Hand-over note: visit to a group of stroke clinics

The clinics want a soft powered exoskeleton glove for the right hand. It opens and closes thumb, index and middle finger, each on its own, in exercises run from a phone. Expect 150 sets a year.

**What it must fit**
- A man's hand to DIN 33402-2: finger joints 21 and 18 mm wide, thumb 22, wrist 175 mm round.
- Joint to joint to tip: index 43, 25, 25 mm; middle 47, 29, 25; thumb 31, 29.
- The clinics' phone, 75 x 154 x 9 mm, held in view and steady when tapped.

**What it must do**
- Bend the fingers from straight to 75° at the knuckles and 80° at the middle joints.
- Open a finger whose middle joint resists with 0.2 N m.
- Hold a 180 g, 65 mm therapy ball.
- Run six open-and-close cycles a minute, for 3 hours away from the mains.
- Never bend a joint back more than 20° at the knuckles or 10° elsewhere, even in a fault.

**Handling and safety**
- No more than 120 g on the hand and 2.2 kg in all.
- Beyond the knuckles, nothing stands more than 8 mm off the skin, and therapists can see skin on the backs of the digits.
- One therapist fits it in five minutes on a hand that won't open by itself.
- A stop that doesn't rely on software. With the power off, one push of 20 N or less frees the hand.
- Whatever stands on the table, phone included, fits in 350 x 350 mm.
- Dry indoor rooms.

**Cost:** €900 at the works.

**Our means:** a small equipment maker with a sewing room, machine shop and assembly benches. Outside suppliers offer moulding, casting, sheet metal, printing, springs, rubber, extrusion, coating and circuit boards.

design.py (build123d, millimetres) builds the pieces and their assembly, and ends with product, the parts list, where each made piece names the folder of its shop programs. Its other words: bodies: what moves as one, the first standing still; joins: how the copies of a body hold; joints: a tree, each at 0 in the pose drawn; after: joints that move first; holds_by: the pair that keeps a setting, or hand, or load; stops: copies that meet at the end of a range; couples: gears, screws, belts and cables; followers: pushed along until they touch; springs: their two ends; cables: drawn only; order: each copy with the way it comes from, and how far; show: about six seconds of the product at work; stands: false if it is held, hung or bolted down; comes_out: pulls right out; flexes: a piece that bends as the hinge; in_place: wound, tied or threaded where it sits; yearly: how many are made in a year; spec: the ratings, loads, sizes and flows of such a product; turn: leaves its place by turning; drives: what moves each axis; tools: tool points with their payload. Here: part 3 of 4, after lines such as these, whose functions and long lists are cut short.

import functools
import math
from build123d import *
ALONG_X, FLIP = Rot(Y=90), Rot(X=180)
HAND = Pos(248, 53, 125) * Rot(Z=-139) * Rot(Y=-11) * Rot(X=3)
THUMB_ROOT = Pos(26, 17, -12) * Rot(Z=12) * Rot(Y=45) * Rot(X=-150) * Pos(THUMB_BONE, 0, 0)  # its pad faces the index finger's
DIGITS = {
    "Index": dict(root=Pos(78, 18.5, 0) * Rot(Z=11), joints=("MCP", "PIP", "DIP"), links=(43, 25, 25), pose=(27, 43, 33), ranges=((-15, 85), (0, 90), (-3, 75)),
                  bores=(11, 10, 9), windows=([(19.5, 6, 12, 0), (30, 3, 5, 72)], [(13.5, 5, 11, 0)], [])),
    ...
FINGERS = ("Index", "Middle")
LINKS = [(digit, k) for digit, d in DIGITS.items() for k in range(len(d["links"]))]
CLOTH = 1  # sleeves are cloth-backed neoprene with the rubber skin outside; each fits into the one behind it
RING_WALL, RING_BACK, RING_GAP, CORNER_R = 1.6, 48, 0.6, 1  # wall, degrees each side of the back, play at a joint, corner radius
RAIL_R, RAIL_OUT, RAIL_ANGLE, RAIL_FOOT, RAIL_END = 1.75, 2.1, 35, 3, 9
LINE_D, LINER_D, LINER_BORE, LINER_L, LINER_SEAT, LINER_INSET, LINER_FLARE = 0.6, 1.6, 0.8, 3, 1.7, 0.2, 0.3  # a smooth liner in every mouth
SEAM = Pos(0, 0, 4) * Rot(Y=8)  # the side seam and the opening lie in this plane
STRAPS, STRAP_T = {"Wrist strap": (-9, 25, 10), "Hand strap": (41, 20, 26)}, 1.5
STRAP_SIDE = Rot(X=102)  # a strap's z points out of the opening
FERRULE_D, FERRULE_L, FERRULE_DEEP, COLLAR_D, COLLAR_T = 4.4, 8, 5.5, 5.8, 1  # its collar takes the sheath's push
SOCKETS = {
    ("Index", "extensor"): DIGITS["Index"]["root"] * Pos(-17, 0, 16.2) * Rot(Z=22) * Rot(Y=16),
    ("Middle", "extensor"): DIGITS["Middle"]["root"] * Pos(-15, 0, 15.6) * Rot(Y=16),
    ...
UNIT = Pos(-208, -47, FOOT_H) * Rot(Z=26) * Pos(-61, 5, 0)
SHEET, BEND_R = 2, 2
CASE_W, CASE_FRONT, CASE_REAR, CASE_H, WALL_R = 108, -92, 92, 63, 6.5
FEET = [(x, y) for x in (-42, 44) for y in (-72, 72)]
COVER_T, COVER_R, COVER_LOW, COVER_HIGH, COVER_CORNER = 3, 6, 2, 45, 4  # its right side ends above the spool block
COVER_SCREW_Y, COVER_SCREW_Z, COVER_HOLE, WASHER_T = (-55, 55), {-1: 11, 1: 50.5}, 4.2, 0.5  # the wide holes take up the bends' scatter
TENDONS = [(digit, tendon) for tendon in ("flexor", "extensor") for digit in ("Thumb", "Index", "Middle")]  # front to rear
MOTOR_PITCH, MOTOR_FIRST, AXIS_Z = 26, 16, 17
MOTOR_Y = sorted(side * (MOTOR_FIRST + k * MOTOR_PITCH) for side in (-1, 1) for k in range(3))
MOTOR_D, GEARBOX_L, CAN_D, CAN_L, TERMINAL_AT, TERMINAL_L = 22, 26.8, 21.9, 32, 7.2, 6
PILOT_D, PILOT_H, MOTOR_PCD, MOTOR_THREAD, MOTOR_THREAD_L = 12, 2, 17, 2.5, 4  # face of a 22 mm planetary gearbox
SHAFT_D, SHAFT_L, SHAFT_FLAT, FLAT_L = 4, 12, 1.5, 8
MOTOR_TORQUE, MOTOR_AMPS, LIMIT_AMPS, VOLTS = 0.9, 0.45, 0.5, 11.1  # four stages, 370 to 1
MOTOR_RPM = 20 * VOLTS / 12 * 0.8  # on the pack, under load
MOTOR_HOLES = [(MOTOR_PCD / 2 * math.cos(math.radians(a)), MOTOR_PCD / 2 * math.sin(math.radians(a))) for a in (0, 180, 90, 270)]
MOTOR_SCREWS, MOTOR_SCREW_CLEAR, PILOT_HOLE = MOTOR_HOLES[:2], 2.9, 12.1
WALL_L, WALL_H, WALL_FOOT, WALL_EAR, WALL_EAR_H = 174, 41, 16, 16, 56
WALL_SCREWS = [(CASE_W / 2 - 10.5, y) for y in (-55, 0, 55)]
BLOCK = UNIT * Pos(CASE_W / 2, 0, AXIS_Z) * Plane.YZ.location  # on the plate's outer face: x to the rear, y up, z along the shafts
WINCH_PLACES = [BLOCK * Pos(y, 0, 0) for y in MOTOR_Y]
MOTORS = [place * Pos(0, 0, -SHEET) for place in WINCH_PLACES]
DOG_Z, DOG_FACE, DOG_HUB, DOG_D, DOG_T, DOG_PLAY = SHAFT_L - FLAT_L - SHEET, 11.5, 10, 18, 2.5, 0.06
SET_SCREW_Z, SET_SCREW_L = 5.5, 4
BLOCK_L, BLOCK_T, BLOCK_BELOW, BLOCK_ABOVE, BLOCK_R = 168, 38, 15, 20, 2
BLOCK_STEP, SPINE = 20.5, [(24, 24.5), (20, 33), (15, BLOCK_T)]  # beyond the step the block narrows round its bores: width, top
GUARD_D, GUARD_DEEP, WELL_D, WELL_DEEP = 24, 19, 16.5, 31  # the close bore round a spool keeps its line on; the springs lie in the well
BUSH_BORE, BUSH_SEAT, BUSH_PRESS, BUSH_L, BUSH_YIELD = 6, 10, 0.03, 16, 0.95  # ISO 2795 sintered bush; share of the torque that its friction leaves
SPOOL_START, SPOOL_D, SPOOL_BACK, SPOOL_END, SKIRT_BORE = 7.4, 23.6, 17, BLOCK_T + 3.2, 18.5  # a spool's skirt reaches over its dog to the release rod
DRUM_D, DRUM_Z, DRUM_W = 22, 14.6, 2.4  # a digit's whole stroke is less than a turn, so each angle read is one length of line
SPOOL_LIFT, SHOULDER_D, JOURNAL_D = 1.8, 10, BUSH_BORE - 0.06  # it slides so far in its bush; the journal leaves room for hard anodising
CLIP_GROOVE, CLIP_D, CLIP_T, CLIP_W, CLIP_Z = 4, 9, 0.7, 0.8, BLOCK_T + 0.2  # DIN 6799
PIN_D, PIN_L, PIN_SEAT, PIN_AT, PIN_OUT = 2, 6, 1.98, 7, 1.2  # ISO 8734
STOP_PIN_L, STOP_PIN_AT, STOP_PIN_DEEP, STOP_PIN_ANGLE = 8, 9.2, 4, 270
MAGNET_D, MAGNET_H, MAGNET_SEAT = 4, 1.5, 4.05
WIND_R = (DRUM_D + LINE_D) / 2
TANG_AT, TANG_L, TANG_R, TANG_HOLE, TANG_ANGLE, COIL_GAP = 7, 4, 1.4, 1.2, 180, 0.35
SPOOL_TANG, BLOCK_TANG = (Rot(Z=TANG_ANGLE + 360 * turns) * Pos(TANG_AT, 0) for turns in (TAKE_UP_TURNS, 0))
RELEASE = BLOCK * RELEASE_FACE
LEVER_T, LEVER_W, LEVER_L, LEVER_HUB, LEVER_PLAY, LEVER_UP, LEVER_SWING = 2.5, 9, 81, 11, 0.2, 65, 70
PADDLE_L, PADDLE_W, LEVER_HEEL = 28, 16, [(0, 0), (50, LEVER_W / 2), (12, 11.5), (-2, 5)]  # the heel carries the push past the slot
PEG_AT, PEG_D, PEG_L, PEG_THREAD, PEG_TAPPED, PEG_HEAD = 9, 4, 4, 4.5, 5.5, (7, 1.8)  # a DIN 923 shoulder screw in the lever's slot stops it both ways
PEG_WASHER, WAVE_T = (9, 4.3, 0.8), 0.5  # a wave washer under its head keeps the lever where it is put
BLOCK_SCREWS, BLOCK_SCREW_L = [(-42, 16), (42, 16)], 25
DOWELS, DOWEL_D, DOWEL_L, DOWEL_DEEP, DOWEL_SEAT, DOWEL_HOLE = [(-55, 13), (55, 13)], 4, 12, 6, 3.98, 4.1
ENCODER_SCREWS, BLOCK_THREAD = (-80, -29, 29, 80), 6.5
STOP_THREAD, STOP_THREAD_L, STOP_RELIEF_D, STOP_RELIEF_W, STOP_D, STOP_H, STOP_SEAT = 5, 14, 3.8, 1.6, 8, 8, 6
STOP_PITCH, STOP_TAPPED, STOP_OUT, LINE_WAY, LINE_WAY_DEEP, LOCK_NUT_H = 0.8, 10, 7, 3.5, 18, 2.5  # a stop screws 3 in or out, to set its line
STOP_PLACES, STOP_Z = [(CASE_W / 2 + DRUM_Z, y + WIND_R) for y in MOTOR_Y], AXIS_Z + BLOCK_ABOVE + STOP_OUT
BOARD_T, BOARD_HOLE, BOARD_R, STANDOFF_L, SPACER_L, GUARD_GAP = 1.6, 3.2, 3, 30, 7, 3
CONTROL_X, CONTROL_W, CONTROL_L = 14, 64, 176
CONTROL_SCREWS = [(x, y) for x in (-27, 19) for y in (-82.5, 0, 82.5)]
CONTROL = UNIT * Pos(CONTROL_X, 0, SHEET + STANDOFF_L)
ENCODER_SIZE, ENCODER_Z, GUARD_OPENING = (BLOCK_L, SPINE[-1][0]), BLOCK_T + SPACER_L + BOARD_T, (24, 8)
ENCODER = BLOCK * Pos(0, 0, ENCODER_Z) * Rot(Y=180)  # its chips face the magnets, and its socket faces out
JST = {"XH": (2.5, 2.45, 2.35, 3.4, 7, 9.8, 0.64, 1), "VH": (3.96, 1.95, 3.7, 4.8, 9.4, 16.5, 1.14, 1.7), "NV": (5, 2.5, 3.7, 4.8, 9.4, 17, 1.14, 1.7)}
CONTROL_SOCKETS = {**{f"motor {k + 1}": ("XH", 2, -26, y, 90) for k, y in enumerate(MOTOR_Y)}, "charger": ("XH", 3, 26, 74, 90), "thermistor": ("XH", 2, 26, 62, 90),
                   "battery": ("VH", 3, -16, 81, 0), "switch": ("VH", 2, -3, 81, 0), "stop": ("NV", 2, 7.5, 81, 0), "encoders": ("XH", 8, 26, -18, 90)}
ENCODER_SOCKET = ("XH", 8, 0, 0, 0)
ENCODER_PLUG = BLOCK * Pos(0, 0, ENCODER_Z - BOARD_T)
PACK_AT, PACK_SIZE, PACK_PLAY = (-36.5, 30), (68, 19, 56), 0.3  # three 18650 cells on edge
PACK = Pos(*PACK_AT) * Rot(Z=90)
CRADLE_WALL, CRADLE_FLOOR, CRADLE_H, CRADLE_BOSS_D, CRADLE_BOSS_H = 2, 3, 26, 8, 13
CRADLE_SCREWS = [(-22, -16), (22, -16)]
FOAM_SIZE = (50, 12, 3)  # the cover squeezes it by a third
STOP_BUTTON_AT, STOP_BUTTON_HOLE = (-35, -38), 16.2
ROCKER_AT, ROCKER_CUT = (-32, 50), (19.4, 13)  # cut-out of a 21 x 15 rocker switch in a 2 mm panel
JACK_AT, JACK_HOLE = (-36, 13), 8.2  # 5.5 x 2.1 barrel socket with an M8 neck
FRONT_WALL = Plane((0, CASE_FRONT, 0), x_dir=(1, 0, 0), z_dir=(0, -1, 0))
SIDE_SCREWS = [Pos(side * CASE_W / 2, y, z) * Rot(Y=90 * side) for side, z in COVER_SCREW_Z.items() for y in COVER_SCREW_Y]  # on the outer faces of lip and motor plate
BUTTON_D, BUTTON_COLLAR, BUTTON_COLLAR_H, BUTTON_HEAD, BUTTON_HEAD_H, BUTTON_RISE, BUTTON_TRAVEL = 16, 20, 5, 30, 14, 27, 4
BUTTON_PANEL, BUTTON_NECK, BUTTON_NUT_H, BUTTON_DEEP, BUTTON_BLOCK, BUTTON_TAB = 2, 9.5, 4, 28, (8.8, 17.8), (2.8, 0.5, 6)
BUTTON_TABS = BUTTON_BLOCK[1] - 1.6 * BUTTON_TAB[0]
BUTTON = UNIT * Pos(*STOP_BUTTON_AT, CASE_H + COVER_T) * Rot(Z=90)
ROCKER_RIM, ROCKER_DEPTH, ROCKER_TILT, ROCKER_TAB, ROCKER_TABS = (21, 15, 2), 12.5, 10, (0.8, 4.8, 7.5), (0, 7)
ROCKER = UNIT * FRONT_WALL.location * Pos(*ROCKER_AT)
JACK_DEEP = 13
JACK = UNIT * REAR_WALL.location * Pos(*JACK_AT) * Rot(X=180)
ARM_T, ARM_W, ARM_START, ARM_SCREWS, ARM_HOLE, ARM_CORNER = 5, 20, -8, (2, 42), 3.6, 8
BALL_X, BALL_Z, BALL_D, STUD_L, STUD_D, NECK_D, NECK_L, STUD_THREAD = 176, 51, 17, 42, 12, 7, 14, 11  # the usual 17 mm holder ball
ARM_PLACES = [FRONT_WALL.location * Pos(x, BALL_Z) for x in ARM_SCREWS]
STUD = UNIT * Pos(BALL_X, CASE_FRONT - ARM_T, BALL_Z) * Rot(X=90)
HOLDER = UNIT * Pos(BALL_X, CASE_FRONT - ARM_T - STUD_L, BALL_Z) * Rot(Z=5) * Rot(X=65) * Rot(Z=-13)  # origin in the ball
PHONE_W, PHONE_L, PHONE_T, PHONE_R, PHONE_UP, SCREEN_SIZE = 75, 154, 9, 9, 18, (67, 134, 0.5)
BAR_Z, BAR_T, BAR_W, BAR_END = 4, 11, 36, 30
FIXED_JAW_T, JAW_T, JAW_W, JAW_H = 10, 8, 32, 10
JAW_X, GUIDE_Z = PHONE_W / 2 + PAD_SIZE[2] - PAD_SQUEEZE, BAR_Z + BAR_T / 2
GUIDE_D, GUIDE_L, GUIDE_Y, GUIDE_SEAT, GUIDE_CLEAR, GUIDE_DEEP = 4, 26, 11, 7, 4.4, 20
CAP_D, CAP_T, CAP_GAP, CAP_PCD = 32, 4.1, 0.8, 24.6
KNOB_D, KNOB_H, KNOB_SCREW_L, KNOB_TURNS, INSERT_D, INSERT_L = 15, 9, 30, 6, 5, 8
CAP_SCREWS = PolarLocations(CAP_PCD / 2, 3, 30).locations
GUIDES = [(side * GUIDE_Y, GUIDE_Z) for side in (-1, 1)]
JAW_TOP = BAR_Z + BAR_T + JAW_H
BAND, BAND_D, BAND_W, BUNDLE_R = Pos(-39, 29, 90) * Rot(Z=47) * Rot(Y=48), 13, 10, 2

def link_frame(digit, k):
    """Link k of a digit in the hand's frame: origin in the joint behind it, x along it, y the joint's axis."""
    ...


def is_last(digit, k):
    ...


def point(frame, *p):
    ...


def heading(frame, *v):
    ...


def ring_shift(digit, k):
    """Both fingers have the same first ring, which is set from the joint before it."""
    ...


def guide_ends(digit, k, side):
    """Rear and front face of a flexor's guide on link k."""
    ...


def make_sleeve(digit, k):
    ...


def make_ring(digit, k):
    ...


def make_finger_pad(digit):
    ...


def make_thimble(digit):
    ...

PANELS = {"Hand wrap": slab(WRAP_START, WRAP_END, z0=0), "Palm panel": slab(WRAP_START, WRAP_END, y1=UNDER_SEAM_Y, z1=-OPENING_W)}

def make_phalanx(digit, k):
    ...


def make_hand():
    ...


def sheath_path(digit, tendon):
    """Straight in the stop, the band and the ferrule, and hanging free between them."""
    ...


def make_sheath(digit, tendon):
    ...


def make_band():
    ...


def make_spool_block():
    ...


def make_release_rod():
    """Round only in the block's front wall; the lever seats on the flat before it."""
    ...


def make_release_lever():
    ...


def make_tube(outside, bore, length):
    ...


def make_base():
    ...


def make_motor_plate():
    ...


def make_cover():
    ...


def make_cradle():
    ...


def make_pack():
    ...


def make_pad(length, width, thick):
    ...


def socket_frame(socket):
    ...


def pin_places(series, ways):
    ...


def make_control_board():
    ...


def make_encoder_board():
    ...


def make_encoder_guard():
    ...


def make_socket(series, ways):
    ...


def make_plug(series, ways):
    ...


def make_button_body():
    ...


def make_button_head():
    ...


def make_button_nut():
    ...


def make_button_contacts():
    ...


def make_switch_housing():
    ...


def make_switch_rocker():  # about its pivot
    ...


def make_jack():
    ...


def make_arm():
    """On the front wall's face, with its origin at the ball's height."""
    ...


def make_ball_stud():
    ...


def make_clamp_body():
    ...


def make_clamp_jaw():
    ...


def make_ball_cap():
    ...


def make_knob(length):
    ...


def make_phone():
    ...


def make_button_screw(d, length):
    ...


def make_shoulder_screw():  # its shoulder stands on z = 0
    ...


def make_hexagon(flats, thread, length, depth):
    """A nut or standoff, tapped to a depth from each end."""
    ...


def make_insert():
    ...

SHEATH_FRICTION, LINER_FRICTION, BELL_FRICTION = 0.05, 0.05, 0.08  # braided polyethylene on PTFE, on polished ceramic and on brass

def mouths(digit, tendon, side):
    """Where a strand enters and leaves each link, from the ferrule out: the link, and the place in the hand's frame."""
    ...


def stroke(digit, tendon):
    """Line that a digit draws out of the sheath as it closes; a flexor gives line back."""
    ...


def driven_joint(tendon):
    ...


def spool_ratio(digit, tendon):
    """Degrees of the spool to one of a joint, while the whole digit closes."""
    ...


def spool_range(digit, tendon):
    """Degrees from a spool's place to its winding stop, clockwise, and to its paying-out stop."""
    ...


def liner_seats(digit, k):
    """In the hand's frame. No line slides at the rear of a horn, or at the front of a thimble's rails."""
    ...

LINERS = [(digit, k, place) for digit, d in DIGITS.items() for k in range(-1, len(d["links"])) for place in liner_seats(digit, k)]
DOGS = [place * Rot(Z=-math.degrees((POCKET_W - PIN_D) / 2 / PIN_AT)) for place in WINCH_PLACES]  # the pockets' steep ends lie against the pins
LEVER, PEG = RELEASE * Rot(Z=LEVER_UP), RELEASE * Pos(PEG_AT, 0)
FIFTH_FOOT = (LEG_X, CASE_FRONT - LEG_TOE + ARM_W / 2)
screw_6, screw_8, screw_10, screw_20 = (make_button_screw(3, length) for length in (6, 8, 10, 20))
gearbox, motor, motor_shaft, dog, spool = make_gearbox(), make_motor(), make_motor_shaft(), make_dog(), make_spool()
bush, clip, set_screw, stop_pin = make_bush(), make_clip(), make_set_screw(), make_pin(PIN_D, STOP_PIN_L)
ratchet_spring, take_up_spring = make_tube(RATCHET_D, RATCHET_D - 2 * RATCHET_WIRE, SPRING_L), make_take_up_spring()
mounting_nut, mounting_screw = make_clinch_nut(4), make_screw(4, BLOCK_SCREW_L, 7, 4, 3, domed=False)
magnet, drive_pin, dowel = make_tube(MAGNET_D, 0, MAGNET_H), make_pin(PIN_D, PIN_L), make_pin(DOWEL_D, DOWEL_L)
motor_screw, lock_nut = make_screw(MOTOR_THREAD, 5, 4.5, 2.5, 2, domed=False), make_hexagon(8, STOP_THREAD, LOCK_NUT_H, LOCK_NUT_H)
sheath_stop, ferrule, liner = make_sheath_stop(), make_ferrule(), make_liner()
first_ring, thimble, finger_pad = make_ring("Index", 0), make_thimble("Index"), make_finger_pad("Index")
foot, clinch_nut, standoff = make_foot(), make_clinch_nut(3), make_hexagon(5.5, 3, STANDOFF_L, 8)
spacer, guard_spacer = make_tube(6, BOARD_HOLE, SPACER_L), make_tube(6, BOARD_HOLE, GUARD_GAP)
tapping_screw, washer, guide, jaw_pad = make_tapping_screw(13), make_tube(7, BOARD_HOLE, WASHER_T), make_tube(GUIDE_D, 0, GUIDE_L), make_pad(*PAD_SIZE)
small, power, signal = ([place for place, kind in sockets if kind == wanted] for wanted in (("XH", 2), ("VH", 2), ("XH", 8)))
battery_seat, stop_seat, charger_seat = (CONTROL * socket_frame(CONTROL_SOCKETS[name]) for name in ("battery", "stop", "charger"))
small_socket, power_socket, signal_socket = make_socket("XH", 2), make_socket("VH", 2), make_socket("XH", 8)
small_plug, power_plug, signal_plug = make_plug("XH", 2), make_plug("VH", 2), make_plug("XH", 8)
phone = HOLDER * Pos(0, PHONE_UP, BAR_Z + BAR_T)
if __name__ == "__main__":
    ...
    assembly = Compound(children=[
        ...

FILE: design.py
        HAND * link_frame("Middle", 0) * make_sleeve("Middle", 0),  # Middle MCP sleeve-1
        HAND * link_frame("Middle", 1) * make_sleeve("Middle", 1),  # Middle PIP sleeve-1
        HAND * link_frame("Middle", 2) * make_sleeve("Middle", 2),  # Middle DIP sleeve-1
        HAND * link_frame("Thumb", 0) * make_sleeve("Thumb", 0),  # Thumb MCP sleeve-1
        HAND * link_frame("Thumb", 1) * make_sleeve("Thumb", 1),  # Thumb IP sleeve-1
        *[HAND * link_frame(digit, 0) * Pos(ring_shift(digit, 0), 0, 0) * first_ring for digit in FINGERS],  # Finger first ring
        HAND * link_frame("Index", 1) * make_ring("Index", 1),  # Index second ring-1
        HAND * link_frame("Middle", 1) * make_ring("Middle", 1),  # Middle second ring-1
        *[HAND * link_frame(digit, 2) * thimble for digit in FINGERS],  # Finger thimble
        *[HAND * link_frame(digit, 2) * finger_pad for digit in FINGERS],  # Finger pad
        HAND * link_frame("Thumb", 0) * make_ring("Thumb", 0),  # Thumb ring-1
        HAND * link_frame("Thumb", 1) * make_thimble("Thumb"),  # Thumb thimble-1
        HAND * link_frame("Thumb", 1) * make_finger_pad("Thumb"),  # Thumb pad-1
        *[HAND * place * liner for _, _, place in LINERS],  # Line liner
        *[HAND * SOCKETS[tendon] * Rot(Y=-90) * ferrule for tendon in TENDONS],  # Ferrule
        Pos() * make_sheath("Thumb", "flexor"),  # Thumb flexor sheath-1
        Pos() * make_sheath("Index", "flexor"),  # Index flexor sheath-1
        Pos() * make_sheath("Middle", "flexor"),  # Middle flexor sheath-1
        Pos() * make_sheath("Thumb", "extensor"),  # Thumb extensor sheath-1
        Pos() * make_sheath("Index", "extensor"),  # Index extensor sheath-1
        Pos() * make_sheath("Middle", "extensor"),  # Middle extensor sheath-1
        BAND * make_band(),  # Sheath band-1
        UNIT * make_base(),  # Base-1
        UNIT * make_cover(),  # Cover-1
        UNIT * make_motor_plate(),  # Motor plate-1
        *[UNIT * Pos(*place) * foot for place in FEET + [FIFTH_FOOT]],  # Foot
        *[UNIT * place * clinch_nut for place in [p * Pos(0, 0, -SHEET) * FLIP for p in SIDE_SCREWS + ARM_PLACES] + [Pos(*p, 2 * SHEET) for p in WALL_SCREWS]],  # Clinch nut
        *[UNIT * place * Pos(0, 0, COVER_T) * washer for place in SIDE_SCREWS],  # Cover washer
        *[UNIT * place * Pos(0, 0, COVER_T + WASHER_T) * screw_8 for place in SIDE_SCREWS],  # Cover screw
        *[UNIT * Pos(*place) * FLIP * screw_6 for place in WALL_SCREWS],  # Block screw
        *[place * gearbox for place in MOTORS],  # Gearbox
        *[place * motor for place in MOTORS],  # Motor
        *[place * Pos(0, 0, -SHEET) * motor_shaft for place in DOGS],  # Motor shaft
        *[place * Pos(*hole) * motor_screw for place in WINCH_PLACES for hole in MOTOR_SCREWS],  # Motor screw
        *[place * dog for place in DOGS],  # Drive dog
        *[place * Pos(SHAFT_FLAT + SET_SCREW_L, 0, SET_SCREW_Z) * ALONG_X * set_screw for place in DOGS],  # Set screw
        BLOCK * make_spool_block(),  # Spool block-1
        *[BLOCK * Pos(*place, DOWEL_DEEP - DOWEL_L) * dowel for place in DOWELS],  # Block dowel
        *[BLOCK * Pos(*place, -SHEET) * FLIP * mounting_nut for place in BLOCK_SCREWS],  # Mounting nut
        *[BLOCK * Pos(*place, BLOCK_STEP) * mounting_screw for place in BLOCK_SCREWS],  # Mounting screw
        *[place * Pos(0, 0, BLOCK_T - BUSH_L) * bush for place in WINCH_PLACES],  # Spool bush
        *[place * spool for place in WINCH_PLACES],  # Spool
        *[place * Pos(side * PIN_AT, 0, DOG_FACE - PIN_OUT) * drive_pin for place in WINCH_PLACES for side in (-1, 1)],  # Drive pin
        *[place * Rot(Z=STOP_PIN_ANGLE) * Pos(STOP_PIN_AT, 0, SPOOL_BACK - STOP_PIN_DEEP) * stop_pin for place in WINCH_PLACES],  # Stop pin
        *[place * Pos(0, 0, CLIP_Z + CLIP_W - CLIP_T) * clip for place in WINCH_PLACES],  # Spool clip
        *[place * Pos(0, 0, SPOOL_END - MAGNET_H) * magnet for place in WINCH_PLACES],  # Magnet
        *[place * Pos(0, 0, SPOOL_BACK) * ratchet_spring for place in WINCH_PLACES],  # Ratchet spring
        *[place * Pos(0, 0, SPOOL_BACK) * take_up_spring for place in WINCH_PLACES],  # Take-up spring
        RELEASE * make_release_rod(),  # Release rod-1
        LEVER * make_release_lever(),  # Release lever-1

        LEVER * Pos(LEVER_L - PADDLE_L / 2, LEVER_W / 2 + 2 * LEVER_T, -(PADDLE_W + LEVER_T) / 2) * Rot(X=-90) * jaw_pad,  # Release pad-1
        PEG * make_shoulder_screw(),  # Lever screw-1
        PEG * Pos(0, 0, LEVER_T) * make_tube(*PEG_WASHER),  # Lever washer-1
        PEG * Pos(0, 0, LEVER_T + PEG_WASHER[2]) * make_tube(*PEG_WASHER[:2], WAVE_T),  # Wave washer-1
        *[UNIT * Pos(*place, STOP_Z) * sheath_stop for place in STOP_PLACES],  # Sheath stop
        *[UNIT * Pos(*place, STOP_Z - STOP_OUT) * lock_nut for place in STOP_PLACES],  # Lock nut
        ENCODER * make_encoder_board(),  # Encoder board-1
        BLOCK * Pos(0, 0, ENCODER_Z + GUARD_GAP) * make_encoder_guard(),  # Encoder guard-1
        *[BLOCK * Pos(x, 0, BLOCK_T) * spacer for x in ENCODER_SCREWS],  # Spacer
        *[BLOCK * Pos(x, 0, ENCODER_Z) * guard_spacer for x in ENCODER_SCREWS],  # Guard spacer
        *[BLOCK * Pos(x, 0, ENCODER_Z + GUARD_GAP + COVER_T) * screw_20 for x in ENCODER_SCREWS],  # Encoder screw
        CONTROL * make_control_board(),  # Control board-1
        *[CONTROL * Pos(*place, -STANDOFF_L) * standoff for place in CONTROL_SCREWS],  # Standoff
        *[CONTROL * Pos(*place, -STANDOFF_L - SHEET) * FLIP * screw_8 for place in CONTROL_SCREWS],  # Standoff screw
        *[CONTROL * Pos(*place, BOARD_T) * screw_6 for place in CONTROL_SCREWS],  # Board screw
        *[place * small_socket for place in small],  # Small socket
        *[place * small_plug for place in small],  # Small plug
        *[place * power_socket for place in power],  # Power socket
        *[place * power_plug for place in power],  # Power plug
        battery_seat * make_socket("VH", 3),  # Battery socket-1
        battery_seat * make_plug("VH", 3),  # Battery plug-1
        stop_seat * make_socket("NV", 2),  # Stop socket-1
        stop_seat * make_plug("NV", 2),  # Stop plug-1
        charger_seat * make_socket("XH", 3),  # Charger socket-1
        charger_seat * make_plug("XH", 3),  # Charger plug-1
        *[place * signal_socket for place in signal],  # Signal socket
        *[place * signal_plug for place in signal],  # Signal plug
        UNIT * PACK * Pos(0, 0, SHEET) * make_cradle(),  # Battery cradle-1
        *[UNIT * PACK * Pos(*place) * FLIP * tapping_screw for place in CRADLE_SCREWS],  # Cradle screw
        UNIT * PACK * Pos(0, 0, SHEET + CRADLE_FLOOR) * make_pack(),  # Battery pack-1
        UNIT * PACK * Pos(0, 0, SHEET + CRADLE_FLOOR + PACK_SIZE[2]) * make_pad(*FOAM_SIZE),  # Battery pad-1
        BUTTON * make_button_body(),  # Stop button body-1
        BUTTON * make_button_head(),  # Stop button head-1
        BUTTON * Pos(0, 0, BUTTON_PANEL - COVER_T) * make_button_nut(),  # Stop button nut-1
        BUTTON * make_button_contacts(),  # Stop button contacts-1
        ROCKER * make_switch_housing(),  # Power switch-1
        ROCKER * Pos(0, 0, ROCKER_RIM[2] / 2) * Rot(Y=ROCKER_TILT) * make_switch_rocker(),  # Power switch rocker-1
        JACK * make_jack(),  # Charging jack-1
        JACK * Pos(0, 0, -SHEET) * FLIP * make_hexagon(13, 8, 4, 4),  # Jack nut-1
        UNIT * FRONT_WALL.location * Pos(0, BALL_Z) * make_arm(),  # Holder arm-1
        *[UNIT * place * Pos(0, 0, ARM_T) * screw_10 for place in ARM_PLACES],  # Arm screw
        STUD * make_ball_stud(),  # Ball stud-1
        STUD * Pos(0, 0, -ARM_T) * FLIP * make_button_screw(5, 12),  # Stud screw-1
        HOLDER * make_clamp_body(),  # Clamp body-1
        HOLDER * make_ball_cap(),  # Ball cap-1
        *[HOLDER * place * Pos(0, 0, -CAP_GAP / 2 - CAP_T) * FLIP * tapping_screw for place in CAP_SCREWS],  # Cap screw
        HOLDER * make_clamp_jaw(),  # Clamp jaw-1
        *[HOLDER * Pos(JAW_X + GUIDE_SEAT - GUIDE_L, *place) * ALONG_X * guide for place in GUIDES],  # Guide pin
        HOLDER * Pos(BAR_END, 0, GUIDE_Z) * ALONG_X * make_insert(),  # Clamp insert-1
        HOLDER * Pos(JAW_X + JAW_T, 0, GUIDE_Z) * ALONG_X * make_knob(KNOB_SCREW_L),  # Clamp knob-1
        *[HOLDER * Rot(Z=turn) * Pos(-JAW_X, 0, JAW_TOP - JAW_H / 2) * Plane.YZ.location * jaw_pad for turn in (0, 180)],  # Jaw pad
        phone * make_phone(),  # Phone-1
        phone * Pos(0, 0, PHONE_T - SCREEN_SIZE[2]) * make_pad(*SCREEN_SIZE),  # Phone screen-1
        HAND * make_hand(),  # Hand-1
        HAND * link_frame("Index", 0) * make_phalanx("Index", 0),  # Index first phalanx-1
        HAND * link_frame("Index", 1) * make_phalanx("Index", 1),  # Index second phalanx-1
        HAND * link_frame("Index", 2) * make_phalanx("Index", 2),  # Index end phalanx-1
        HAND * link_frame("Middle", 0) * make_phalanx("Middle", 0),  # Middle first phalanx-1
        HAND * link_frame("Middle", 1) * make_phalanx("Middle", 1),  # Middle second phalanx-1
        HAND * link_frame("Middle", 2) * make_phalanx("Middle", 2),  # Middle end phalanx-1
        HAND * link_frame("Thumb", 0) * make_phalanx("Thumb", 0),  # Thumb first phalanx-1
        HAND * link_frame("Thumb", 1) * make_phalanx("Thumb", 1),  # Thumb end phalanx-1
    ])


# ---------------------------------------------------------------- the product
def at(frame, *p):
    return list(point(frame, *p))


def way(frame, *v):
    return list(heading(frame, *v))


def via(frame, p, v, body="frame"):
    return [body, at(frame, *p), way(frame, *v)]


def copies(name, count, first=1):
    return [f"{name}-{k}" for k in range(first, first + count)]


def put(names, frame, v, travel):
    return {"put": [names] if isinstance(names, str) else names, "from": way(frame, *v), "travel": travel}


def made(name, material, finish, **more):
    return {name: {"folder": name.lower().replace(" ", "_"), "material": material, "finish": finish, **more}}


def bought(name, sold_as, material, finish, grams, **more):
    return {name: {"bought": sold_as, "material": material, "finish": finish, "grams": grams, **more}}


def thread(male, d, pitch, start, end):
    return {"male": male, "d": d, "pitch": pitch, "from": list(start), "to": list(end)}


def link_body(digit, k):
    return f"{digit.lower()} link {k + 1}" if k >= 0 else "frame"


def axis_name(digit, k):
    return f"{digit.lower()} {DIGITS[digit]['joints'][k]}"


def guide_copy(digit, k):
    """The printed piece on link k; -1 is the one on the hand."""
    if digit not in FINGERS:
        return ("Thumb base-1", "Thumb ring-1", "Thumb thimble-1")[k + 1]
    n = FINGERS.index(digit) + 1
    return ("Knuckle yoke-1", f"Finger first ring-{n}", f"{digit} second ring-1", f"Finger thimble-{n}")[k + 1]


def socket_copy(digit, tendon):
    return "Palm plate-1" if digit in FINGERS and tendon == "flexor" else guide_copy(digit, -1)


def sleeve_copy(digit, k):
    return f"{digit} {DIGITS[digit]['joints'][k]} sleeve-1"


def pad_copy(digit):
    return f"Finger pad-{FINGERS.index(digit) + 1}" if digit in FINGERS else "Thumb pad-1"


def phalanx_copy(digit, k):
    return f"{digit} {'end' if is_last(digit, k) else ('first', 'second')[k]} phalanx-1"


def liner_copies(digit, k):
    return [f"Line liner-{n}" for n, seat in enumerate(LINERS, 1) if seat[:2] == (digit, k)]


def flexing_copy(digit, k):
    return f"{digit} gusset-1" if digit in FINGERS and not k else sleeve_copy(digit, k)


def control_connectors(half):
    return copies(f"Small {half}", 7) + [f"{name} {half}-1" for name in ("Battery", "Power", "Stop", "Charger", "Signal")]


def drive_pins(n):
    return copies("Drive pin", 2, 2 * n - 1)


WINCHES = list(enumerate(TENDONS, 1))
END_JOINT_SHARE = 0.83  # the wearer's own tendons make a finger's end joint follow its middle joint


def sheath_yield(digit, tendon):
    """Share of a line's pull that the sheath's bends let through."""
    turns = sum((edge % (k / 50)).get_angle(edge % ((k + 1) / 50)) for edge in sheath_path(digit, tendon) for k in range(50))
    return math.exp(-SHEATH_FRICTION * math.radians(turns))


def reach(digit, tendon, k, share):
    """Lever at joint k of the pull that leaves the sheath, less what the bends before it take, with the digit closed by a share of its range."""
    d, lever = DIGITS[digit], 0
    angles = [low + share * (high - low) for low, high in d["ranges"]]
    frames = [d["root"]]
    for length, angle in zip((0, *d["links"]), angles):
        frames.append(frames[-1] * Pos(length, 0, 0) * Rot(Y=angle))
    for side in (-1, 1):
        run = [(j, point(frames[j + 1] * link_frame(digit, j).inverse(), *p) if j >= 0 else p) for j, p in mouths(digit, tendon, side)]
        pull, last, friction = 0.5, heading(SOCKETS[digit, tendon], 1, 0, 0), BELL_FRICTION
        for (_, a), (j, b) in zip(run, run[1:]):
            pull *= math.exp(-friction * math.radians(last.get_angle(b - a)))
            last, friction = (b - a).normalized(), LINER_FRICTION
            if j == k:
                lever += pull * abs((b - frames[k + 1].position).cross(last).dot(heading(frames[k + 1], 0, 1, 0)))
                break
    return lever


def drive(n, digit, tendon):
    """Rated where the lever is shortest; the peak is at the current limit where it is longest. The speed is that of the whole digit closing, as its longer stroke allows."""
    k = driven_joint(tendon)
    torques = [MOTOR_TORQUE * BUSH_YIELD / WIND_R * sheath_yield(digit, tendon) * reach(digit, tendon, k, percent / 100) for percent in range(2, 101, 14)]
    pace = abs(stroke(digit, tendon)) / max(abs(stroke(digit, either)) for either in ("flexor", "extensor"))
    return {"joint": axis_name(digit, k), "by": [f"Gearbox-{n}", f"Motor shaft-{n}"], "with": axis_name(digit, 1 - k), "rated": round(min(torques), 2),
            "peak": round(max(torques) * LIMIT_AMPS / MOTOR_AMPS, 2), "speed": round(6 * MOTOR_RPM * pace / abs(spool_ratio(digit, tendon)))}


def strand(digit, tendon, side):
    """Taut from mouth to mouth."""
    run, points = [(link_body(digit, k), point(HAND, *p)) for k, p in mouths(digit, tendon, side)], []
    for (near, a), (far, b) in zip(run, run[1:]):
        along = (b - a).normalized()
        points += [[near, list(a + 0.2 * along), list(along)], [far, list(b - 0.2 * along), list(along)]]
    return points


def tendon_line(n, digit, tendon):
    """From the spool through the sheath, up one side of the digit, over the thimble and back."""
    last = len(DIGITS[digit]["links"]) - 1
    tip, body, r = HAND * link_frame(digit, last), link_body(digit, last), DIGITS[digit]["bores"][last] + CLOTH + RING_WALL + LINE_D / 2
    points = [via(WINCH_PLACES[n - 1], (0, -WIND_R, DRUM_Z), (1, 0, 0), f"shaft {n}"), via(WINCH_PLACES[n - 1], (WIND_R, 0, DRUM_Z), (0, 1, 0))]
    for edge in sheath_path(digit, tendon):
        steps = math.ceil(edge.length / 20)
        points += [["frame", list(edge @ (k / steps)), list(edge % (k / steps))] for k in range(steps)]
    points.append(via(HAND * SOCKETS[digit, tendon], (-1, 0, 0), (1, 0, 0)))
    x, arc = (RAIL_END + 1.5, [0]) if tendon == "extensor" else (guide_ends(digit, last, 1)[1].origin.X + 1.5, [-80, -40, 0, 40, 80])
    over = [via(tip * Rot(X=-angle), (x, 0, r), (0, 1, 0), body) for angle in arc]
    line = points + strand(digit, tendon, -1) + over + [[b, p, [-c for c in v]] for b, p, v in reversed(strand(digit, tendon, 1))]
    return {"d": LINE_D, "finish": "grey plastic", "through": line}


def into_plug(board, socket, pin):
    """A lead's end in the top of a plug."""
    return via(board * socket_frame(socket), (*pin_places(*socket[:2])[pin], JST[socket[0]][5] - 1), (0, 0, -1))


def lead(d, pin, socket, *points):
    """A wire from its terminal, by way of places in the unit, to the first or last pin of a socket on the control board."""
    return {"d": d, "finish": ("red rubber", "black rubber")[pin], "through": [via(UNIT, p, v) for p, v in points] + [into_plug(CONTROL, CONTROL_SOCKETS[socket], -pin)]}


def leads():
    wires, motor_end = [], CASE_W / 2 - SHEET - GEARBOX_L - CAN_L - TERMINAL_L
    edge, pack_end = CONTROL_X - CONTROL_W / 2 - 2.5, PACK_AT[1] + PACK_SIZE[0] / 2
    for pin, side in enumerate((-1, 1)):
        wires += [lead(1.2, pin, f"motor {n}", ((motor_end + 1, y + side * TERMINAL_AT, AXIS_Z + 1), (-0.6, 0, 1)), ((edge, y + side * 3, 32), (0, 0, 1)),
                       ((edge, y + side * 1.25, 43), (0, 0, 1)), ((edge + 4.2, y + side * 1.25, 48), (1, 0, 0))) for n, y in enumerate(MOTOR_Y, 1)]
        battery, switch, stop = (CONTROL_X + CONTROL_SOCKETS[name][2] + pin_places(*CONTROL_SOCKETS[name][:2])[-pin][0] for name in ("battery", "switch", "stop"))
        wires.append(lead(1.8, pin, "battery", ((PACK_AT[0] + 4 - 2 * side, pack_end, 56), (0, 1, 0)), ((-20, 78 - 2 * side, 56), (1, 0, 0)), ((battery - 6, 80, 57 + side), (1, 0, 0))))
        wires.append(lead(1.2, pin, "thermistor", ((PACK_AT[0] + PACK_SIZE[1] / 2, 60 + side, 53), (1, 0, 0)), ((30, 62 + side * 1.25, 52), (1, 0, 0))))
        wires.append(lead(1.8, pin, "switch", ((ROCKER_AT[0] + ROCKER_TABS[pin], CASE_FRONT + ROCKER_DEPTH + ROCKER_TAB[2], ROCKER_AT[1]), (0, 1, 0)),
                          ((-16, -62 - 2 * side, 55), (1, 0.3, 0)), ((switch, -30, 58), (0, 1, 0)), ((switch, 70, 58), (0, 1, 0))))
        tab = (STOP_BUTTON_AT[0] - side * BUTTON_TABS / 2, STOP_BUTTON_AT[1] + (BUTTON_BLOCK[0] + BUTTON_TAB[0]) / 2, CASE_H + COVER_T - BUTTON_DEEP - 2)
        wires.append(lead(1.8, pin, "stop", (tab, (0, 1, 0)), ((-24, -14 - 2 * side, 50), (1, 0, 0.5)), ((10, -20 - 2 * side, 54), (1, -0.2, 0)),  # a loop, so that the cover lifts clear
                          ((stop + 6, 0, 57), (0, 1, 0)), ((stop, 70, 58), (0, 1, 0))))
        charger = CONTROL_SOCKETS["charger"][3] + side * JST["XH"][0]
        wires.append(lead(1.2, pin, "charger", ((JACK_AT[0] + 1.5 * side, CASE_REAR - JACK_DEEP, JACK_AT[1]), (0, -1, 0)), ((-27 + side, 72, 24), (0.3, 0, 1)),
                          ((-22 + side, 73, 46), (0.4, 0, 1)), ((0, 73 + side * 1.25, 53), (1, 0, 0)), ((30, charger, 52), (1, 0, 0))))
    for pin in range(8):  # over the block, and in between motor plate and cover
        start, end = into_plug(ENCODER_PLUG, ENCODER_SOCKET, pin), into_plug(CONTROL, CONTROL_SOCKETS["encoders"], pin)
        y, slot = CONTROL_SOCKETS["encoders"][3] + pin_places("XH", 8)[pin][0] / 2, (WALL_H + COVER_HIGH) / 2
        wires.append({"d": 1, "finish": "grey rubber", "through": [start[:2] + [way(BLOCK, *UP)], via(UNIT, (121, y / 2, 32), (0, -0.5, 1)), via(UNIT, (103, y, slot + 2), (-1, 0, 0)),
                                                                   via(UNIT, (CASE_W / 2 + 6, y, slot), (-1, 0, 0)), via(UNIT, (CASE_W / 2 - 3, y, slot), (-1, 0, 0.2)), end]})
    return wires


def winch_steps(n):
    """The line hangs out of the open bore; it is knotted in its spool, wound on two turns and laid in the bore's groove.
    The spool takes the spring's tang, is wound up, pushed home and clipped."""
    return [put(f"Take-up spring-{n}", BLOCK, DOWN, 40), put(f"Ratchet spring-{n}", BLOCK, DOWN, 35),
            {"group": f"spool {n}", "steps": [{"put": [f"Spool-{n}"]}, put([f"Magnet-{n}", f"Stop pin-{n}"], BLOCK, UP, 30), put(drive_pins(n), BLOCK, DOWN, 15)]},
            put(f"@spool {n}", BLOCK, DOWN, 45), put(f"Spool clip-{n}", BLOCK, (-1, 0, 0), 8)]


def winch_springs(n):
    place = WINCH_PLACES[n - 1]
    return [{"copy": f"Ratchet spring-{n}", "from": [f"spool {n}", at(place, 0, 0, SPOOL_BACK)], "to": ["frame", at(place, 0, 0, WELL_DEEP)]},
            {"copy": f"Take-up spring-{n}", "from": [f"spool {n}", at(place * SPOOL_TANG, 0, 0, SPOOL_BACK - TANG_L)], "to": ["frame", at(place * BLOCK_TANG, 0, 0, WELL_DEEP + TANG_L)]}]


def fitted(name, frame, v):
    """A nylon piece gets its ferrules, and goes on the glove."""
    ferrules = [put(f"Ferrule-{n}", HAND * SOCKETS[tendon], (-1, 0, 0), FERRULE_L) for n, tendon in WINCHES if socket_copy(*tendon) == name]
    return [{"group": name[:-2].lower(), "steps": [{"put": [name]}, *ferrules]}, put(f"@{name[:-2].lower()}", frame, v, 35)]


def liner_steps(digit, k):
    return [put(name, HAND * place, DOWN, LINER_L + 1) for name, place in zip(liner_copies(digit, k), liner_seats(digit, k))]


def digit_steps(digit):
    steps = []
    for k in range(len(DIGITS[digit]["links"])):
        frame, name = HAND * link_frame(digit, k), link_body(digit, k)
        lined = {"group": f"{name} guides", "steps": [{"put": [guide_copy(digit, k)]}, *liner_steps(digit, k)]}
        pad = [put(pad_copy(digit), frame, (1, 0, 0), 15)] * is_last(digit, k)
        steps += [{"group": name, "steps": [{"put": [sleeve_copy(digit, k)]}, *pad, lined, put(f"@{name} guides", frame, (1, 0, 0), 50)]}, put(f"@{name}", frame, (1, 0, 0), 20)]
    return steps


def closed(**shares):
    return {axis_name(digit, k): round(low + shares[digit] * (high - low) - DIGITS[digit]["pose"][k])
            for digit in shares for k, (low, high) in enumerate(DIGITS[digit]["ranges"][:2])}


GEAR_MOTOR = "planetary gear motor 22 mm, 12 V, 20 rpm, 0.9 N m"
STOP_BUTTON = "emergency stop button 16 mm, 30 mm head, twist release, 1 NC"
ROCKER_SWITCH = "snap-in power switch with plain rocker, 21 x 15, 1-pole, 10 A"
SKIN = dict(sold_as="wearer's hand", material="silicone", finish="#e6bda4 plastic", prop=True)
UP, DOWN = (0, 0, 1), (0, 0, -1)
PIECES = [
    *[made(name, "fabric", "black fabric") for name in (*PANELS, "Cuff flap", "Index gusset", "Middle gusset", *STRAPS)], made("Thumb splint", "PA12", "#1c3fe0 plastic"),
    *[made(name, "PA12", "black plastic") for name in ("Knuckle yoke", "Palm plate", "Thumb base", "Clamp body", "Clamp jaw", "Ball cap")],
    *[made(guide_copy(*link)[:-2], "PA12", "black plastic") for link in LINKS], *[made(sleeve_copy(*link)[:-2], "rubber CR", "black rubber") for link in LINKS if link != ("Middle", 2)],
    made("Middle DIP sleeve", "rubber CR", "black rubber", folder="index_dip_sleeve"),  # both fingers' end sleeves have one pattern
    made("Ferrule", "brass C360", "brass"), made("Sheath stop", "brass C360", "brass", threads=[thread(True, STOP_THREAD, STOP_PITCH, (0, 0, -STOP_RELIEF_W), (0, 0, -STOP_THREAD_L))]),
    made("Spool", "aluminium 6061-T6", "dark grey aluminium"),
    made("Drive dog", "alloy steel 42CrMo4", "blackened steel", threads=[thread(False, 3, 0.5, (DOG_HUB / 2, 0, SET_SCREW_Z), (SHAFT_FLAT, 0, SET_SCREW_Z))]),
    made("Ratchet spring", "spring steel", "steel"), made("Take-up spring", "spring steel", "steel", folder="take_up_spring"),
    *[made(name, "stainless steel 304", "stainless steel") for name in ("Release rod", "Release lever")], made("Release pad", "rubber EPDM", "red rubber", folder="jaw_pad"),
    made("Spool block", "aluminium 6061-T6", "aluminium",
         threads=[thread(False, STOP_THREAD, STOP_PITCH, (y + WIND_R, BLOCK_ABOVE, DRUM_Z), (y + WIND_R, BLOCK_ABOVE - STOP_TAPPED, DRUM_Z)) for y in MOTOR_Y]),
    *[made(name, "aluminium 5052-H32", "aluminium") for name in ("Base", "Motor plate", "Holder arm")], *[made(name, "acrylic", "clear") for name in ("Cover", "Encoder guard")],
    made("Battery cradle", "PETG", "black plastic"), made("Battery pad", "foam", "dark grey foam"),
    made("Control board", "FR4", "green plastic"), made("Encoder board", "FR4", "green plastic"),
    made("Ball stud", "aluminium 6061-T6", "aluminium"), made("Jaw pad", "rubber EPDM", "black rubber"),
    *[bought(f"{digit} {tendon} sheath", "nylon tube 3 x 1.5 with a PTFE lining, cut to length", "PA12", "#dbe6f5 plastic", 4.5, flexible=True) for digit, tendon in TENDONS],
    bought("Sheath band", "hook-and-loop tape 10 wide", "fabric", "black fabric", 0.6),
    bought("Line liner", "polished ceramic thread eyelet 1.6 x 0.8 x 3", "ceramic", "dark grey plastic", 0.02),
    bought("Finger pad", "rubber finger cone 18, trimmed", "rubber NR", "black rubber", 0.8), bought("Thumb pad", "rubber finger cone 22, trimmed", "rubber NR", "black rubber", 1.3),
    bought("Gearbox", GEAR_MOTOR, "steel and zinc", "steel", 40, threads=[thread(False, MOTOR_THREAD, 0.45, (*hole, 0), (*hole, -MOTOR_THREAD_L)) for hole in MOTOR_HOLES]),
    bought("Motor", GEAR_MOTOR, "zinc steel", "grey zinc steel", 48), bought("Motor shaft", GEAR_MOTOR, "steel C45", "steel", 2),
    bought("Magnet", "encoder magnet 4 x 1.5, magnetised across its diameter", "steel", "nickel", 0.14),
    bought("Spool bush", "sintered bronze bush 6 x 10 x 16", "sintered bronze", "bronze", 5.31),
    *[bought(name, f"hardened dowel pin 2 m6 x {length}, steel, ISO 8734", "bearing steel 100Cr6", "steel", grams) for name, length, grams in (("Drive pin", PIN_L, 0.15), ("Stop pin", STOP_PIN_L, 0.2))],
    bought("Lever screw", "slotted pan head screw with shoulder, DIN 923 M3, shoulder 4 x 4", "stainless steel 303", "stainless steel", 1.1,
           threads=[thread(True, 3, 0.5, (0, 0, 0), (0, 0, -PEG_THREAD))]),
    bought("Standoff", "hexagon standoff M3 x 30, female-female, 5.5 across flats, brass", "brass", "brass", 5.9,
           threads=[thread(False, 3, 0.5, (0, 0, 0), (0, 0, 8)), thread(False, 3, 0.5, (0, 0, STANDOFF_L), (0, 0, STANDOFF_L - 8))]),
    *[bought(name, f"round spacer M3 x {length}, bore 3.2, outside 6, nylon", "pa6", "natural white nylon", 0.1) for name, length in (("Spacer", SPACER_L), ("Guard spacer", GUARD_GAP))],
    *[bought(f"{size} {half}", f"JST {kind} connector, socket and plug", "pa66", "white plastic", grams)
      for size, kind, grams in (("Small", "XH 2-way 3 A", 0.2), ("Power", "VH 2-way 10 A", 0.7), ("Battery", "VH 3-way 10 A", 1), ("Charger", "XH 3-way 3 A", 0.3),
                                ("Stop", "NV 2-way 10 A", 0.8), ("Signal", "XH 8-way 3 A", 0.6)) for half in ("socket", "plug")],
    bought("Battery pack", "lithium-ion battery pack 3S, 11.1 V 2.6 Ah, with protection board and thermistor", "PVC", "#2f6fd0 plastic", 150),
    bought("Stop button body", STOP_BUTTON, "pa6", "black plastic", 5, threads=[thread(True, BUTTON_D, 1, (0, 0, -BUTTON_NECK), (0, 0, -0.5))]),
    bought("Stop button head", STOP_BUTTON, "pa6", "red plastic", 6), bought("Stop button contacts", STOP_BUTTON, "pa6", "grey plastic", 5),
    bought("Stop button nut", STOP_BUTTON, "pa6", "grey plastic", 1.5, threads=[thread(False, BUTTON_D, 1, (0, 0, -BUTTON_PANEL - BUTTON_NUT_H), (0, 0, -BUTTON_PANEL))]),
    bought("Power switch", ROCKER_SWITCH, "pa66", "black plastic", 2.8), bought("Power switch rocker", ROCKER_SWITCH, "pa66", "black plastic", 0.9),
    bought("Clamp knob", f"knurled knob screw M4 x {KNOB_SCREW_L}, head 15 x 9", "steel", "black plastic", 5, threads=[thread(True, 4, 0.7, (0, 0, 0), (0, 0, -KNOB_SCREW_L))]),
    *[{name: {"bought": sold_as}} for name, sold_as in {
        "Foot": "FOOT 16x8", "Clinch nut": "CLINCH M3", "Cover screw": "ISO7380 M3x8", "Cover washer": "NYLON M3", "Arm screw": "ISO7380 M3x10", "Block screw": "ISO7380 M3x6",
        "Standoff screw": "ISO7380 M3x8", "Board screw": "ISO7380 M3x6", "Encoder screw": "ISO7380 M3x20", "Stud screw": "ISO7380 M5x12", "Motor screw": "ISO4762 M2.5x5",
        "Block dowel": "ISO2338 4x12", "Spool clip": "DIN6799 4", "Lock nut": "ISO4035 M5", "Mounting nut": "CLINCH M4", "Mounting screw": "ISO4762 M4x25",
        "Set screw": "ISO4026 M3x4", "Lever washer": "ISO7089 M4", "Wave washer": "DIN137 M4", "Cradle screw": "TAPPING 2.9x13", "Cap screw": "TAPPING 2.9x13",
        "Charging jack": "JACK 5.5x2.1", "Jack nut": "ISO4035 M8x1", "Guide pin": "ISO2338 4x26", "Clamp insert": "INSERT M4x8"}.items()],
    bought("Phone", "user's phone", "PC", "black plastic", 160, prop=True), bought("Phone screen", "user's phone", "glass", "#cfeaf8 plastic", 10, prop=True),
    bought("Hand", grams=750, **SKIN), *[bought(phalanx_copy(*link)[:-2], grams=9, **SKIN) for link in LINKS],
]

product = {
    "name": "Soft tendon-driven hand exoskeleton glove with drive unit",
    "yearly": 150,
    "pieces": {name: entry for piece in PIECES for name, entry in piece.items()},
    "bodies": {
        "frame": ["Base-1"],
        **{link_body(digit, k): [guide_copy(digit, k), sleeve_copy(digit, k), phalanx_copy(digit, k), *liner_copies(digit, k), *[pad_copy(digit)] * is_last(digit, k)] for digit, k in LINKS},
        **{f"shaft {n}": [f"{name}-{n}" for name in ("Motor shaft", "Drive dog", "Set screw")] for n, _ in WINCHES},
        **{f"spool {n}": [f"{name}-{n}" for name in ("Spool", "Stop pin", "Spool clip", "Magnet")] + drive_pins(n) for n, _ in WINCHES},
        "release": ["Release rod-1", "Release lever-1", "Release pad-1"],
        "holder": ["Clamp body-1", "Ball cap-1", "Clamp insert-1", "Jaw pad-1", "Phone-1", "Phone screen-1", *copies("Cap screw", 3)],
        "jaw": ["Clamp jaw-1", "Jaw pad-2", *copies("Guide pin", 2)],
        "knob": ["Clamp knob-1"],
        "button": ["Stop button head-1"],
        "rocker": ["Power switch rocker-1"],
    },
    # The straps' free ends hook onto the palm panel. The hand is worn in the glove
    # Motor screws, set screws and the screws of lever and stud go in with thread lock. The lines' pull keeps each sheath in its seats.
    "joins": [
        *[[a, b, "sew"] for a, b in (("Palm panel-1", "Cuff flap-1"), ("Cuff flap-1", "Hand wrap-1"), ("Knuckle yoke-1", "Hand wrap-1"), ("Palm plate-1", "Palm panel-1"),
                                     ("Wrist strap-1", "Hand wrap-1"), ("Hand strap-1", "Hand wrap-1"), ("Thumb MCP sleeve-1", "Thumb base-1"))],
        *[["Thumb splint-1", f"{panel}-1", "sew"] for panel in (*PANELS, "Cuff flap")], ["Thumb base-1", "Thumb splint-1", "glue"], ["Palm plate-1", "Thumb splint-1", "glue"],
        *[[f"{digit} gusset-1", other, "sew"] for digit in FINGERS for other in ("Knuckle yoke-1", sleeve_copy(digit, 0))],
        *[[sleeve_copy(*link), guide_copy(*link), "sew"] for link in LINKS], *[[sleeve_copy(digit, k), sleeve_copy(digit, k - 1), "sew"] for digit, k in LINKS if k],
        *[[pad_copy(digit), guide_copy(digit, k), "glue"] for digit, k in LINKS if is_last(digit, k)],
        *[[f"Line liner-{n}", guide_copy(digit, k), "glue"] for n, (digit, k, _) in enumerate(LINERS, 1)],
        *[[f"Ferrule-{n}", socket_copy(*tendon), "glue"] for n, tendon in WINCHES],
        *[[f"{digit} {tendon} sheath-1", f"{end}-{n}", "press"] for n, (digit, tendon) in WINCHES for end in ("Ferrule", "Sheath stop")],
        *[["Sheath band-1", f"{digit} extensor sheath-1", "tie"] for digit in DIGITS],
        *[[f"Magnet-{n}", f"Spool-{n}", "glue"] for n, _ in WINCHES], ["Release lever-1", "Release rod-1", "weld"], ["Release pad-1", "Release lever-1", "glue"],
        *[[pin, f"Spool-{n}", "press"] for n, _ in WINCHES for pin in drive_pins(n) + [f"Stop pin-{n}"]], *[[f"Spool clip-{n}", f"Spool-{n}", "snap"] for n, _ in WINCHES],
        *[[part, "Spool block-1", "press"] for part in copies("Spool bush", 6) + copies("Block dowel", 2)],
        *[[foot, "Base-1", "glue"] for foot in copies("Foot", 4)], ["Foot-5", "Holder arm-1", "glue"],
        *[[nut, "Base-1", "press"] for nut in copies("Clinch nut", 2) + copies("Clinch nut", 2, 5)],
        *[[nut, "Motor plate-1", "press"] for nut in copies("Clinch nut", 2, 3) + copies("Clinch nut", 3, 7) + copies("Mounting nut", 2)],
        ["Power switch-1", "Base-1", "snap"], ["Battery pad-1", "Battery pack-1", "glue"],
        *[[socket, "Control board-1", "solder"] for socket in control_connectors("socket")],
        ["Signal socket-2", "Encoder board-1", "solder"],
        ["Clamp insert-1", "Clamp body-1", "press"], *[[pin, "Clamp jaw-1", "glue"] for pin in copies("Guide pin", 2)],
        ["Jaw pad-1", "Clamp body-1", "glue"], ["Jaw pad-2", "Clamp jaw-1", "glue"],
        *[[phalanx_copy(*link), pad_copy(link[0]) if is_last(*link) else sleeve_copy(*link), "rests"] for link in LINKS], ["Hand-1", "Hand wrap-1", "rests"],
    ],

    # The fingers also spread by about 15 degrees in their gussets, which nothing drives and no joint lists
    "joints": [
        *[{"name": axis_name(digit, k), "type": "hinge", "on": link_body(digit, k - 1), "moves": link_body(digit, k), "flexes": flexing_copy(digit, k),
           "at": at(HAND * link_frame(digit, k), 0, 0, 0), "axis": way(HAND * link_frame(digit, k), 0, 1, 0),
           "range": [end - DIGITS[digit]["pose"][k] for end in DIGITS[digit]["ranges"][k]]} for digit, k in LINKS],
        *[{"name": f"winch {n}", "type": "hinge", "on": "frame", "moves": f"shaft {n}", "at": at(WINCH_PLACES[n - 1], 0, 0, 0), "axis": way(BLOCK, *UP),
           "range": list(spool_range(*tendon))} for n, tendon in WINCHES],
        *[{"name": f"spool lift {n}", "type": "slide", "on": f"shaft {n}", "moves": f"spool {n}", "at": at(WINCH_PLACES[n - 1], 0, 0, DRUM_Z), "axis": way(BLOCK, *UP),
           "range": [0, SPOOL_LIFT]} for n, _ in WINCHES],
        {"name": "release", "type": "hinge", "on": "frame", "moves": "release", "at": at(RELEASE, 0, 0, 0), "axis": way(RELEASE, *DOWN),
         "range": [0, LEVER_SWING], "holds_by": ["Lever washer-1", "Release lever-1"]},
        {"name": "holder", "type": "ball", "on": "frame", "moves": "holder", "at": at(HOLDER, 0, 0, 0), "axis": way(HOLDER, *UP),
         "range": {"tilt": [-6, 6], "lean": [-6, 6], "turn": [-15, 15]}, "holds_by": ["Ball cap-1", "Ball stud-1"]},
        {"name": "clamp knob", "type": "screw", "on": "holder", "moves": "knob", "at": at(HOLDER, JAW_X, 0, GUIDE_Z), "axis": way(HOLDER, 1, 0, 0),
         "pitch": 0.7, "range": [0, 360 * math.ceil((BAR_END + KNOB_SCREW_L - JAW_X - JAW_T) / 0.7 + 1)], "comes_out": True},
        {"name": "clamp jaw", "type": "slide", "on": "holder", "moves": "jaw", "at": at(HOLDER, JAW_X, 0, GUIDE_Z), "axis": way(HOLDER, 1, 0, 0),
         "range": [0, 0.7 * KNOB_TURNS], "after": {"clamp knob": 360 * KNOB_TURNS}, "holds_by": ["Clamp knob-1", "Clamp jaw-1"]},
        {"name": "stop button", "type": "slide", "on": "frame", "moves": "button", "at": at(BUTTON, 0, 0, BUTTON_RISE), "axis": way(BUTTON, *DOWN), "range": [0, BUTTON_TRAVEL]},
        {"name": "power switch", "type": "hinge", "on": "frame", "moves": "rocker", "at": at(ROCKER, 0, 0, ROCKER_RIM[2] / 2), "axis": way(ROCKER, 0, 1, 0), "range": [-2 * ROCKER_TILT, 0]},
    ],
    "stops": [
        *[{"joint": axis_name(digit, k), "at": DIGITS[digit]["ranges"][k][0] - DIGITS[digit]["pose"][k], "between": [guide_copy(digit, k), guide_copy(digit, k - 1)]} for digit, k in LINKS],
        *[{"joint": f"winch {n}", "at": end, "between": [f"Stop pin-{n}", "Spool block-1"]} for n, tendon in WINCHES for end in spool_range(*tendon)],
        *[{"joint": f"spool lift {n}", "at": end, "between": [f"Spool-{n}", f"{other}-{n}"]} for n, _ in WINCHES for end, other in ((0, "Drive dog"), (SPOOL_LIFT, "Spool bush"))],
        *[{"joint": "release", "at": end, "between": ["Release lever-1", "Lever screw-1"]} for end in (0, LEVER_SWING)],
        {"joint": "clamp jaw", "at": 0, "between": ["Jaw pad-2", "Phone-1"]}, {"joint": "clamp jaw", "at": 0.7 * KNOB_TURNS, "between": ["Clamp jaw-1", "Clamp knob-1"]},
    ],
    # Each line crosses all joints of its digit, so a spool's turn is a sum over them. Listed is its ratio to one joint while the whole digit closes.
    # An end joint is pulled by both lines, and kept in step by the wearer's own tendons
    "couples": [
        *[{"follows": f"winch {n}", "drive": axis_name(digit, driven_joint(tendon)), "cable": True, "ratio": spool_ratio(digit, tendon)} for n, (digit, tendon) in WINCHES],
        *[{"follows": axis_name(digit, 2), "drive": axis_name(digit, 1), "ratio": END_JOINT_SHARE, "cable": True} for digit in FINGERS],
    ],
    "followers": [{"joint": f"spool lift {n}", "between": [f"Spool-{n}", "Release rod-1"], "toward": -1} for n, _ in WINCHES],
    "springs": [spring for n, _ in WINCHES for spring in winch_springs(n)],
    # The controller commands one motion a digit: its flexor closes all its joints and its extensor opens them. How the travel divides
    # between the joints is up to the hand and what it holds. Each motor is listed with one of the two joints that it turns
    "drives": [drive(n, *tendon) for n, tendon in WINCHES],
    "tools": [{"on": pad_copy(digit), "payload_kg": 0.18, "at": at(HAND * link_frame(digit, k), DIGITS[digit]["links"][k] - DIGITS[digit]["bores"][k], 0, -DIGITS[digit]["bores"][k] - CLOTH)}
              for digit, k in LINKS if is_last(digit, k)],
    # Rails: the pack gives 11.1 V, and 3.2 A with every motor at its limit, by a VH 3 plug, through a 5 A fuse and the power switch (VH 2 plug, 1.8 mm leads).
    #   The 3.3 V rail (0.5 A converter) for controller and encoders hangs behind the switch.
    #   The motor rail hangs behind the stop button as well (NV 2 plug), which breaks it without software; the controller reads it.
    #   The jack takes a 19 V adapter (XH 3 plug). An LT3652 charges the pack to 12.5 V at 1 A, while its thermistor (XH 2 plug) is between 0 and 40 C.
    #   With the adapter plugged in, the motors' current limit is held at nothing.
    # Motors 1 to 6: one DRV8231A each, by a red and a black lead on an XH plug. The winding motor runs to its spool's angle,
    #   under a current limit that is set for the wearer, 0.5 A at most. A resistor at each flexor's driver (motors 1 to 3) fixes a cap that no setting can lift.
    #   The opposed motor runs back at full speed, unloaded, while its ratchet slips:
    #   the digit draws that line as it needs it, against the take-up spring alone. The controller slows the winding motor so that
    #   the opposed spool, by its encoder, stays slower than its dog. On a reversal a dog takes hold within 45 degrees, and both lines stay taut.
    #   The motors have no brakes, and their gearing holds without power: the release lever frees the hand.
    # Encoders 1 to 6: one MT6701 each, read from rail to rail by an ADS7828, by eight grey wires between the XH 8 plugs.
    # The phone is reached by radio, and there is no fan. Nothing electric is on the hand: only the six lines go there.
    "cables": [tendon_line(n, *tendon) for n, tendon in WINCHES] + leads(),
    # Each line is drawn through its sheath while that lies straight, then through its stop and out of the block's empty bore; only then do the spools go in.
    "order": [
        {"put": ["Base-1"]}, put(copies("Clinch nut", 2), UNIT, (1, 0, 0), 10), put(copies("Clinch nut", 2, 5), UNIT, (0, 1, 0), 10),
        put("Charging jack-1", JACK, UP, 20), put("Jack nut-1", JACK, DOWN, 20),
        {"group": "motors", "steps": [
            {"put": ["Motor plate-1"]}, put(copies("Clinch nut", 2, 3) + copies("Mounting nut", 2), BLOCK, DOWN, 10), put(copies("Clinch nut", 3, 7), UNIT, UP, 10),
            *[put([f"Gearbox-{n}", f"Motor-{n}", f"Motor shaft-{n}"], BLOCK, DOWN, 30) for n, _ in WINCHES],
            put(copies("Motor screw", 12), BLOCK, UP, 15),
            *[step for n, _ in WINCHES for step in (put(f"Drive dog-{n}", BLOCK, UP, 10), put(f"Set screw-{n}", DOGS[n - 1], (1, 0, 0), 10))]]},
        put("@motors", UNIT, UP, 70), put(copies("Block screw", 3), UNIT, DOWN, 10),
        put(copies("Standoff", 6), UNIT, UP, 65), put(copies("Standoff screw", 6), UNIT, DOWN, 10),
        put("Battery cradle-1", UNIT, UP, 65), put(copies("Cradle screw", 2), UNIT, DOWN, 12),
        {"group": "control board", "steps": [{"put": ["Control board-1"]}, put(control_connectors("socket"), UNIT, UP, 10)]},
        put("@control board", UNIT, UP, 40), put(copies("Board screw", 6), UNIT, UP, 35),
        put(["Power switch-1", "Power switch rocker-1"], ROCKER, UP, 25), put("Battery pack-1", UNIT, UP, 60), put("Battery pad-1", UNIT, UP, 10),
        put(control_connectors("plug"), UNIT, UP, 30),
        {"group": "cover", "steps": [
            {"put": ["Cover-1"]}, put(["Stop button body-1", "Stop button head-1"], UNIT, UP, 15),
            put("Stop button nut-1", UNIT, DOWN, 15), put("Stop button contacts-1", UNIT, DOWN, 15)]},
        put("@cover", UNIT, UP, 70),
        *[put(copies(name, 2, first), UNIT, (side, 0, 0), 12) for name in ("Cover washer", "Cover screw") for first, side in ((1, -1), (3, 1))], put(copies("Foot", 4), UNIT, DOWN, 10),
        {"group": "harness", "steps": [
            {"put": ["Spool block-1"]}, put(copies("Block dowel", 2), BLOCK, DOWN, 10), put(copies("Spool bush", 6), BLOCK, UP, 20),
            *[step for n, _ in WINCHES for step in ({"group": f"stop {n}", "steps": [{"put": [f"Sheath stop-{n}"]}, put(f"Lock nut-{n}", UNIT, DOWN, 12)]}, put(f"@stop {n}", UNIT, UP, 12))],
            {"group": "glove", "steps": [
                {"put": ["Hand wrap-1"]}, put("Cuff flap-1", HAND * SEAM, DOWN, 30), put("Palm panel-1", HAND * SEAM, DOWN, 30),
                put("Thumb splint-1", HAND, (0.3, 1, -0.6), 40), put([f"{strap}-1" for strap in STRAPS], HAND * STRAP_SIDE, UP, 50),
                put([f"{digit} gusset-1" for digit in FINGERS], HAND, (1, 0, 0), 20), *fitted("Knuckle yoke-1", HAND, UP),
                *fitted("Palm plate-1", HAND, (0, -1, -0.5)), *fitted("Thumb base-1", HAND * THUMB_ROOT, (1, 0, 0)), *[step for digit in DIGITS for step in liner_steps(digit, -1)],
                *digit_steps("Thumb"), *digit_steps("Middle"), *digit_steps("Index")]},
            put("@glove", UNIT, UP, 100),
            *[{"put": [f"{digit} {tendon} sheath-1"], "in_place": "threaded"} for digit, tendon in TENDONS], {"put": ["Sheath band-1"], "in_place": "wound"},
            *[step for n, _ in WINCHES for step in winch_steps(n)],
            put(copies("Spacer", 4), BLOCK, UP, 10), {"group": "encoder board", "steps": [{"put": ["Encoder board-1"]}, put("Signal socket-2", BLOCK, UP, 10)]},
            put("@encoder board", BLOCK, UP, 20), put(copies("Guard spacer", 4), BLOCK, UP, 10), put("Encoder guard-1", BLOCK, UP, 10), put(copies("Encoder screw", 4), BLOCK, UP, 25)]},
        put("@harness", BLOCK, UP, 15), put(copies("Mounting screw", 2), BLOCK, UP, 40), put("Signal plug-2", BLOCK, UP, 10),
        {"group": "release", "steps": [{"put": ["Release rod-1"]}, put("Release lever-1", RELEASE, UP, 10), put("Release pad-1", LEVER, (0, 1, 0), 10)]},
        put("@release", RELEASE, UP, BLOCK_L + 15), *[put(name, RELEASE, UP, 12) for name in ("Lever washer-1", "Wave washer-1", "Lever screw-1")],
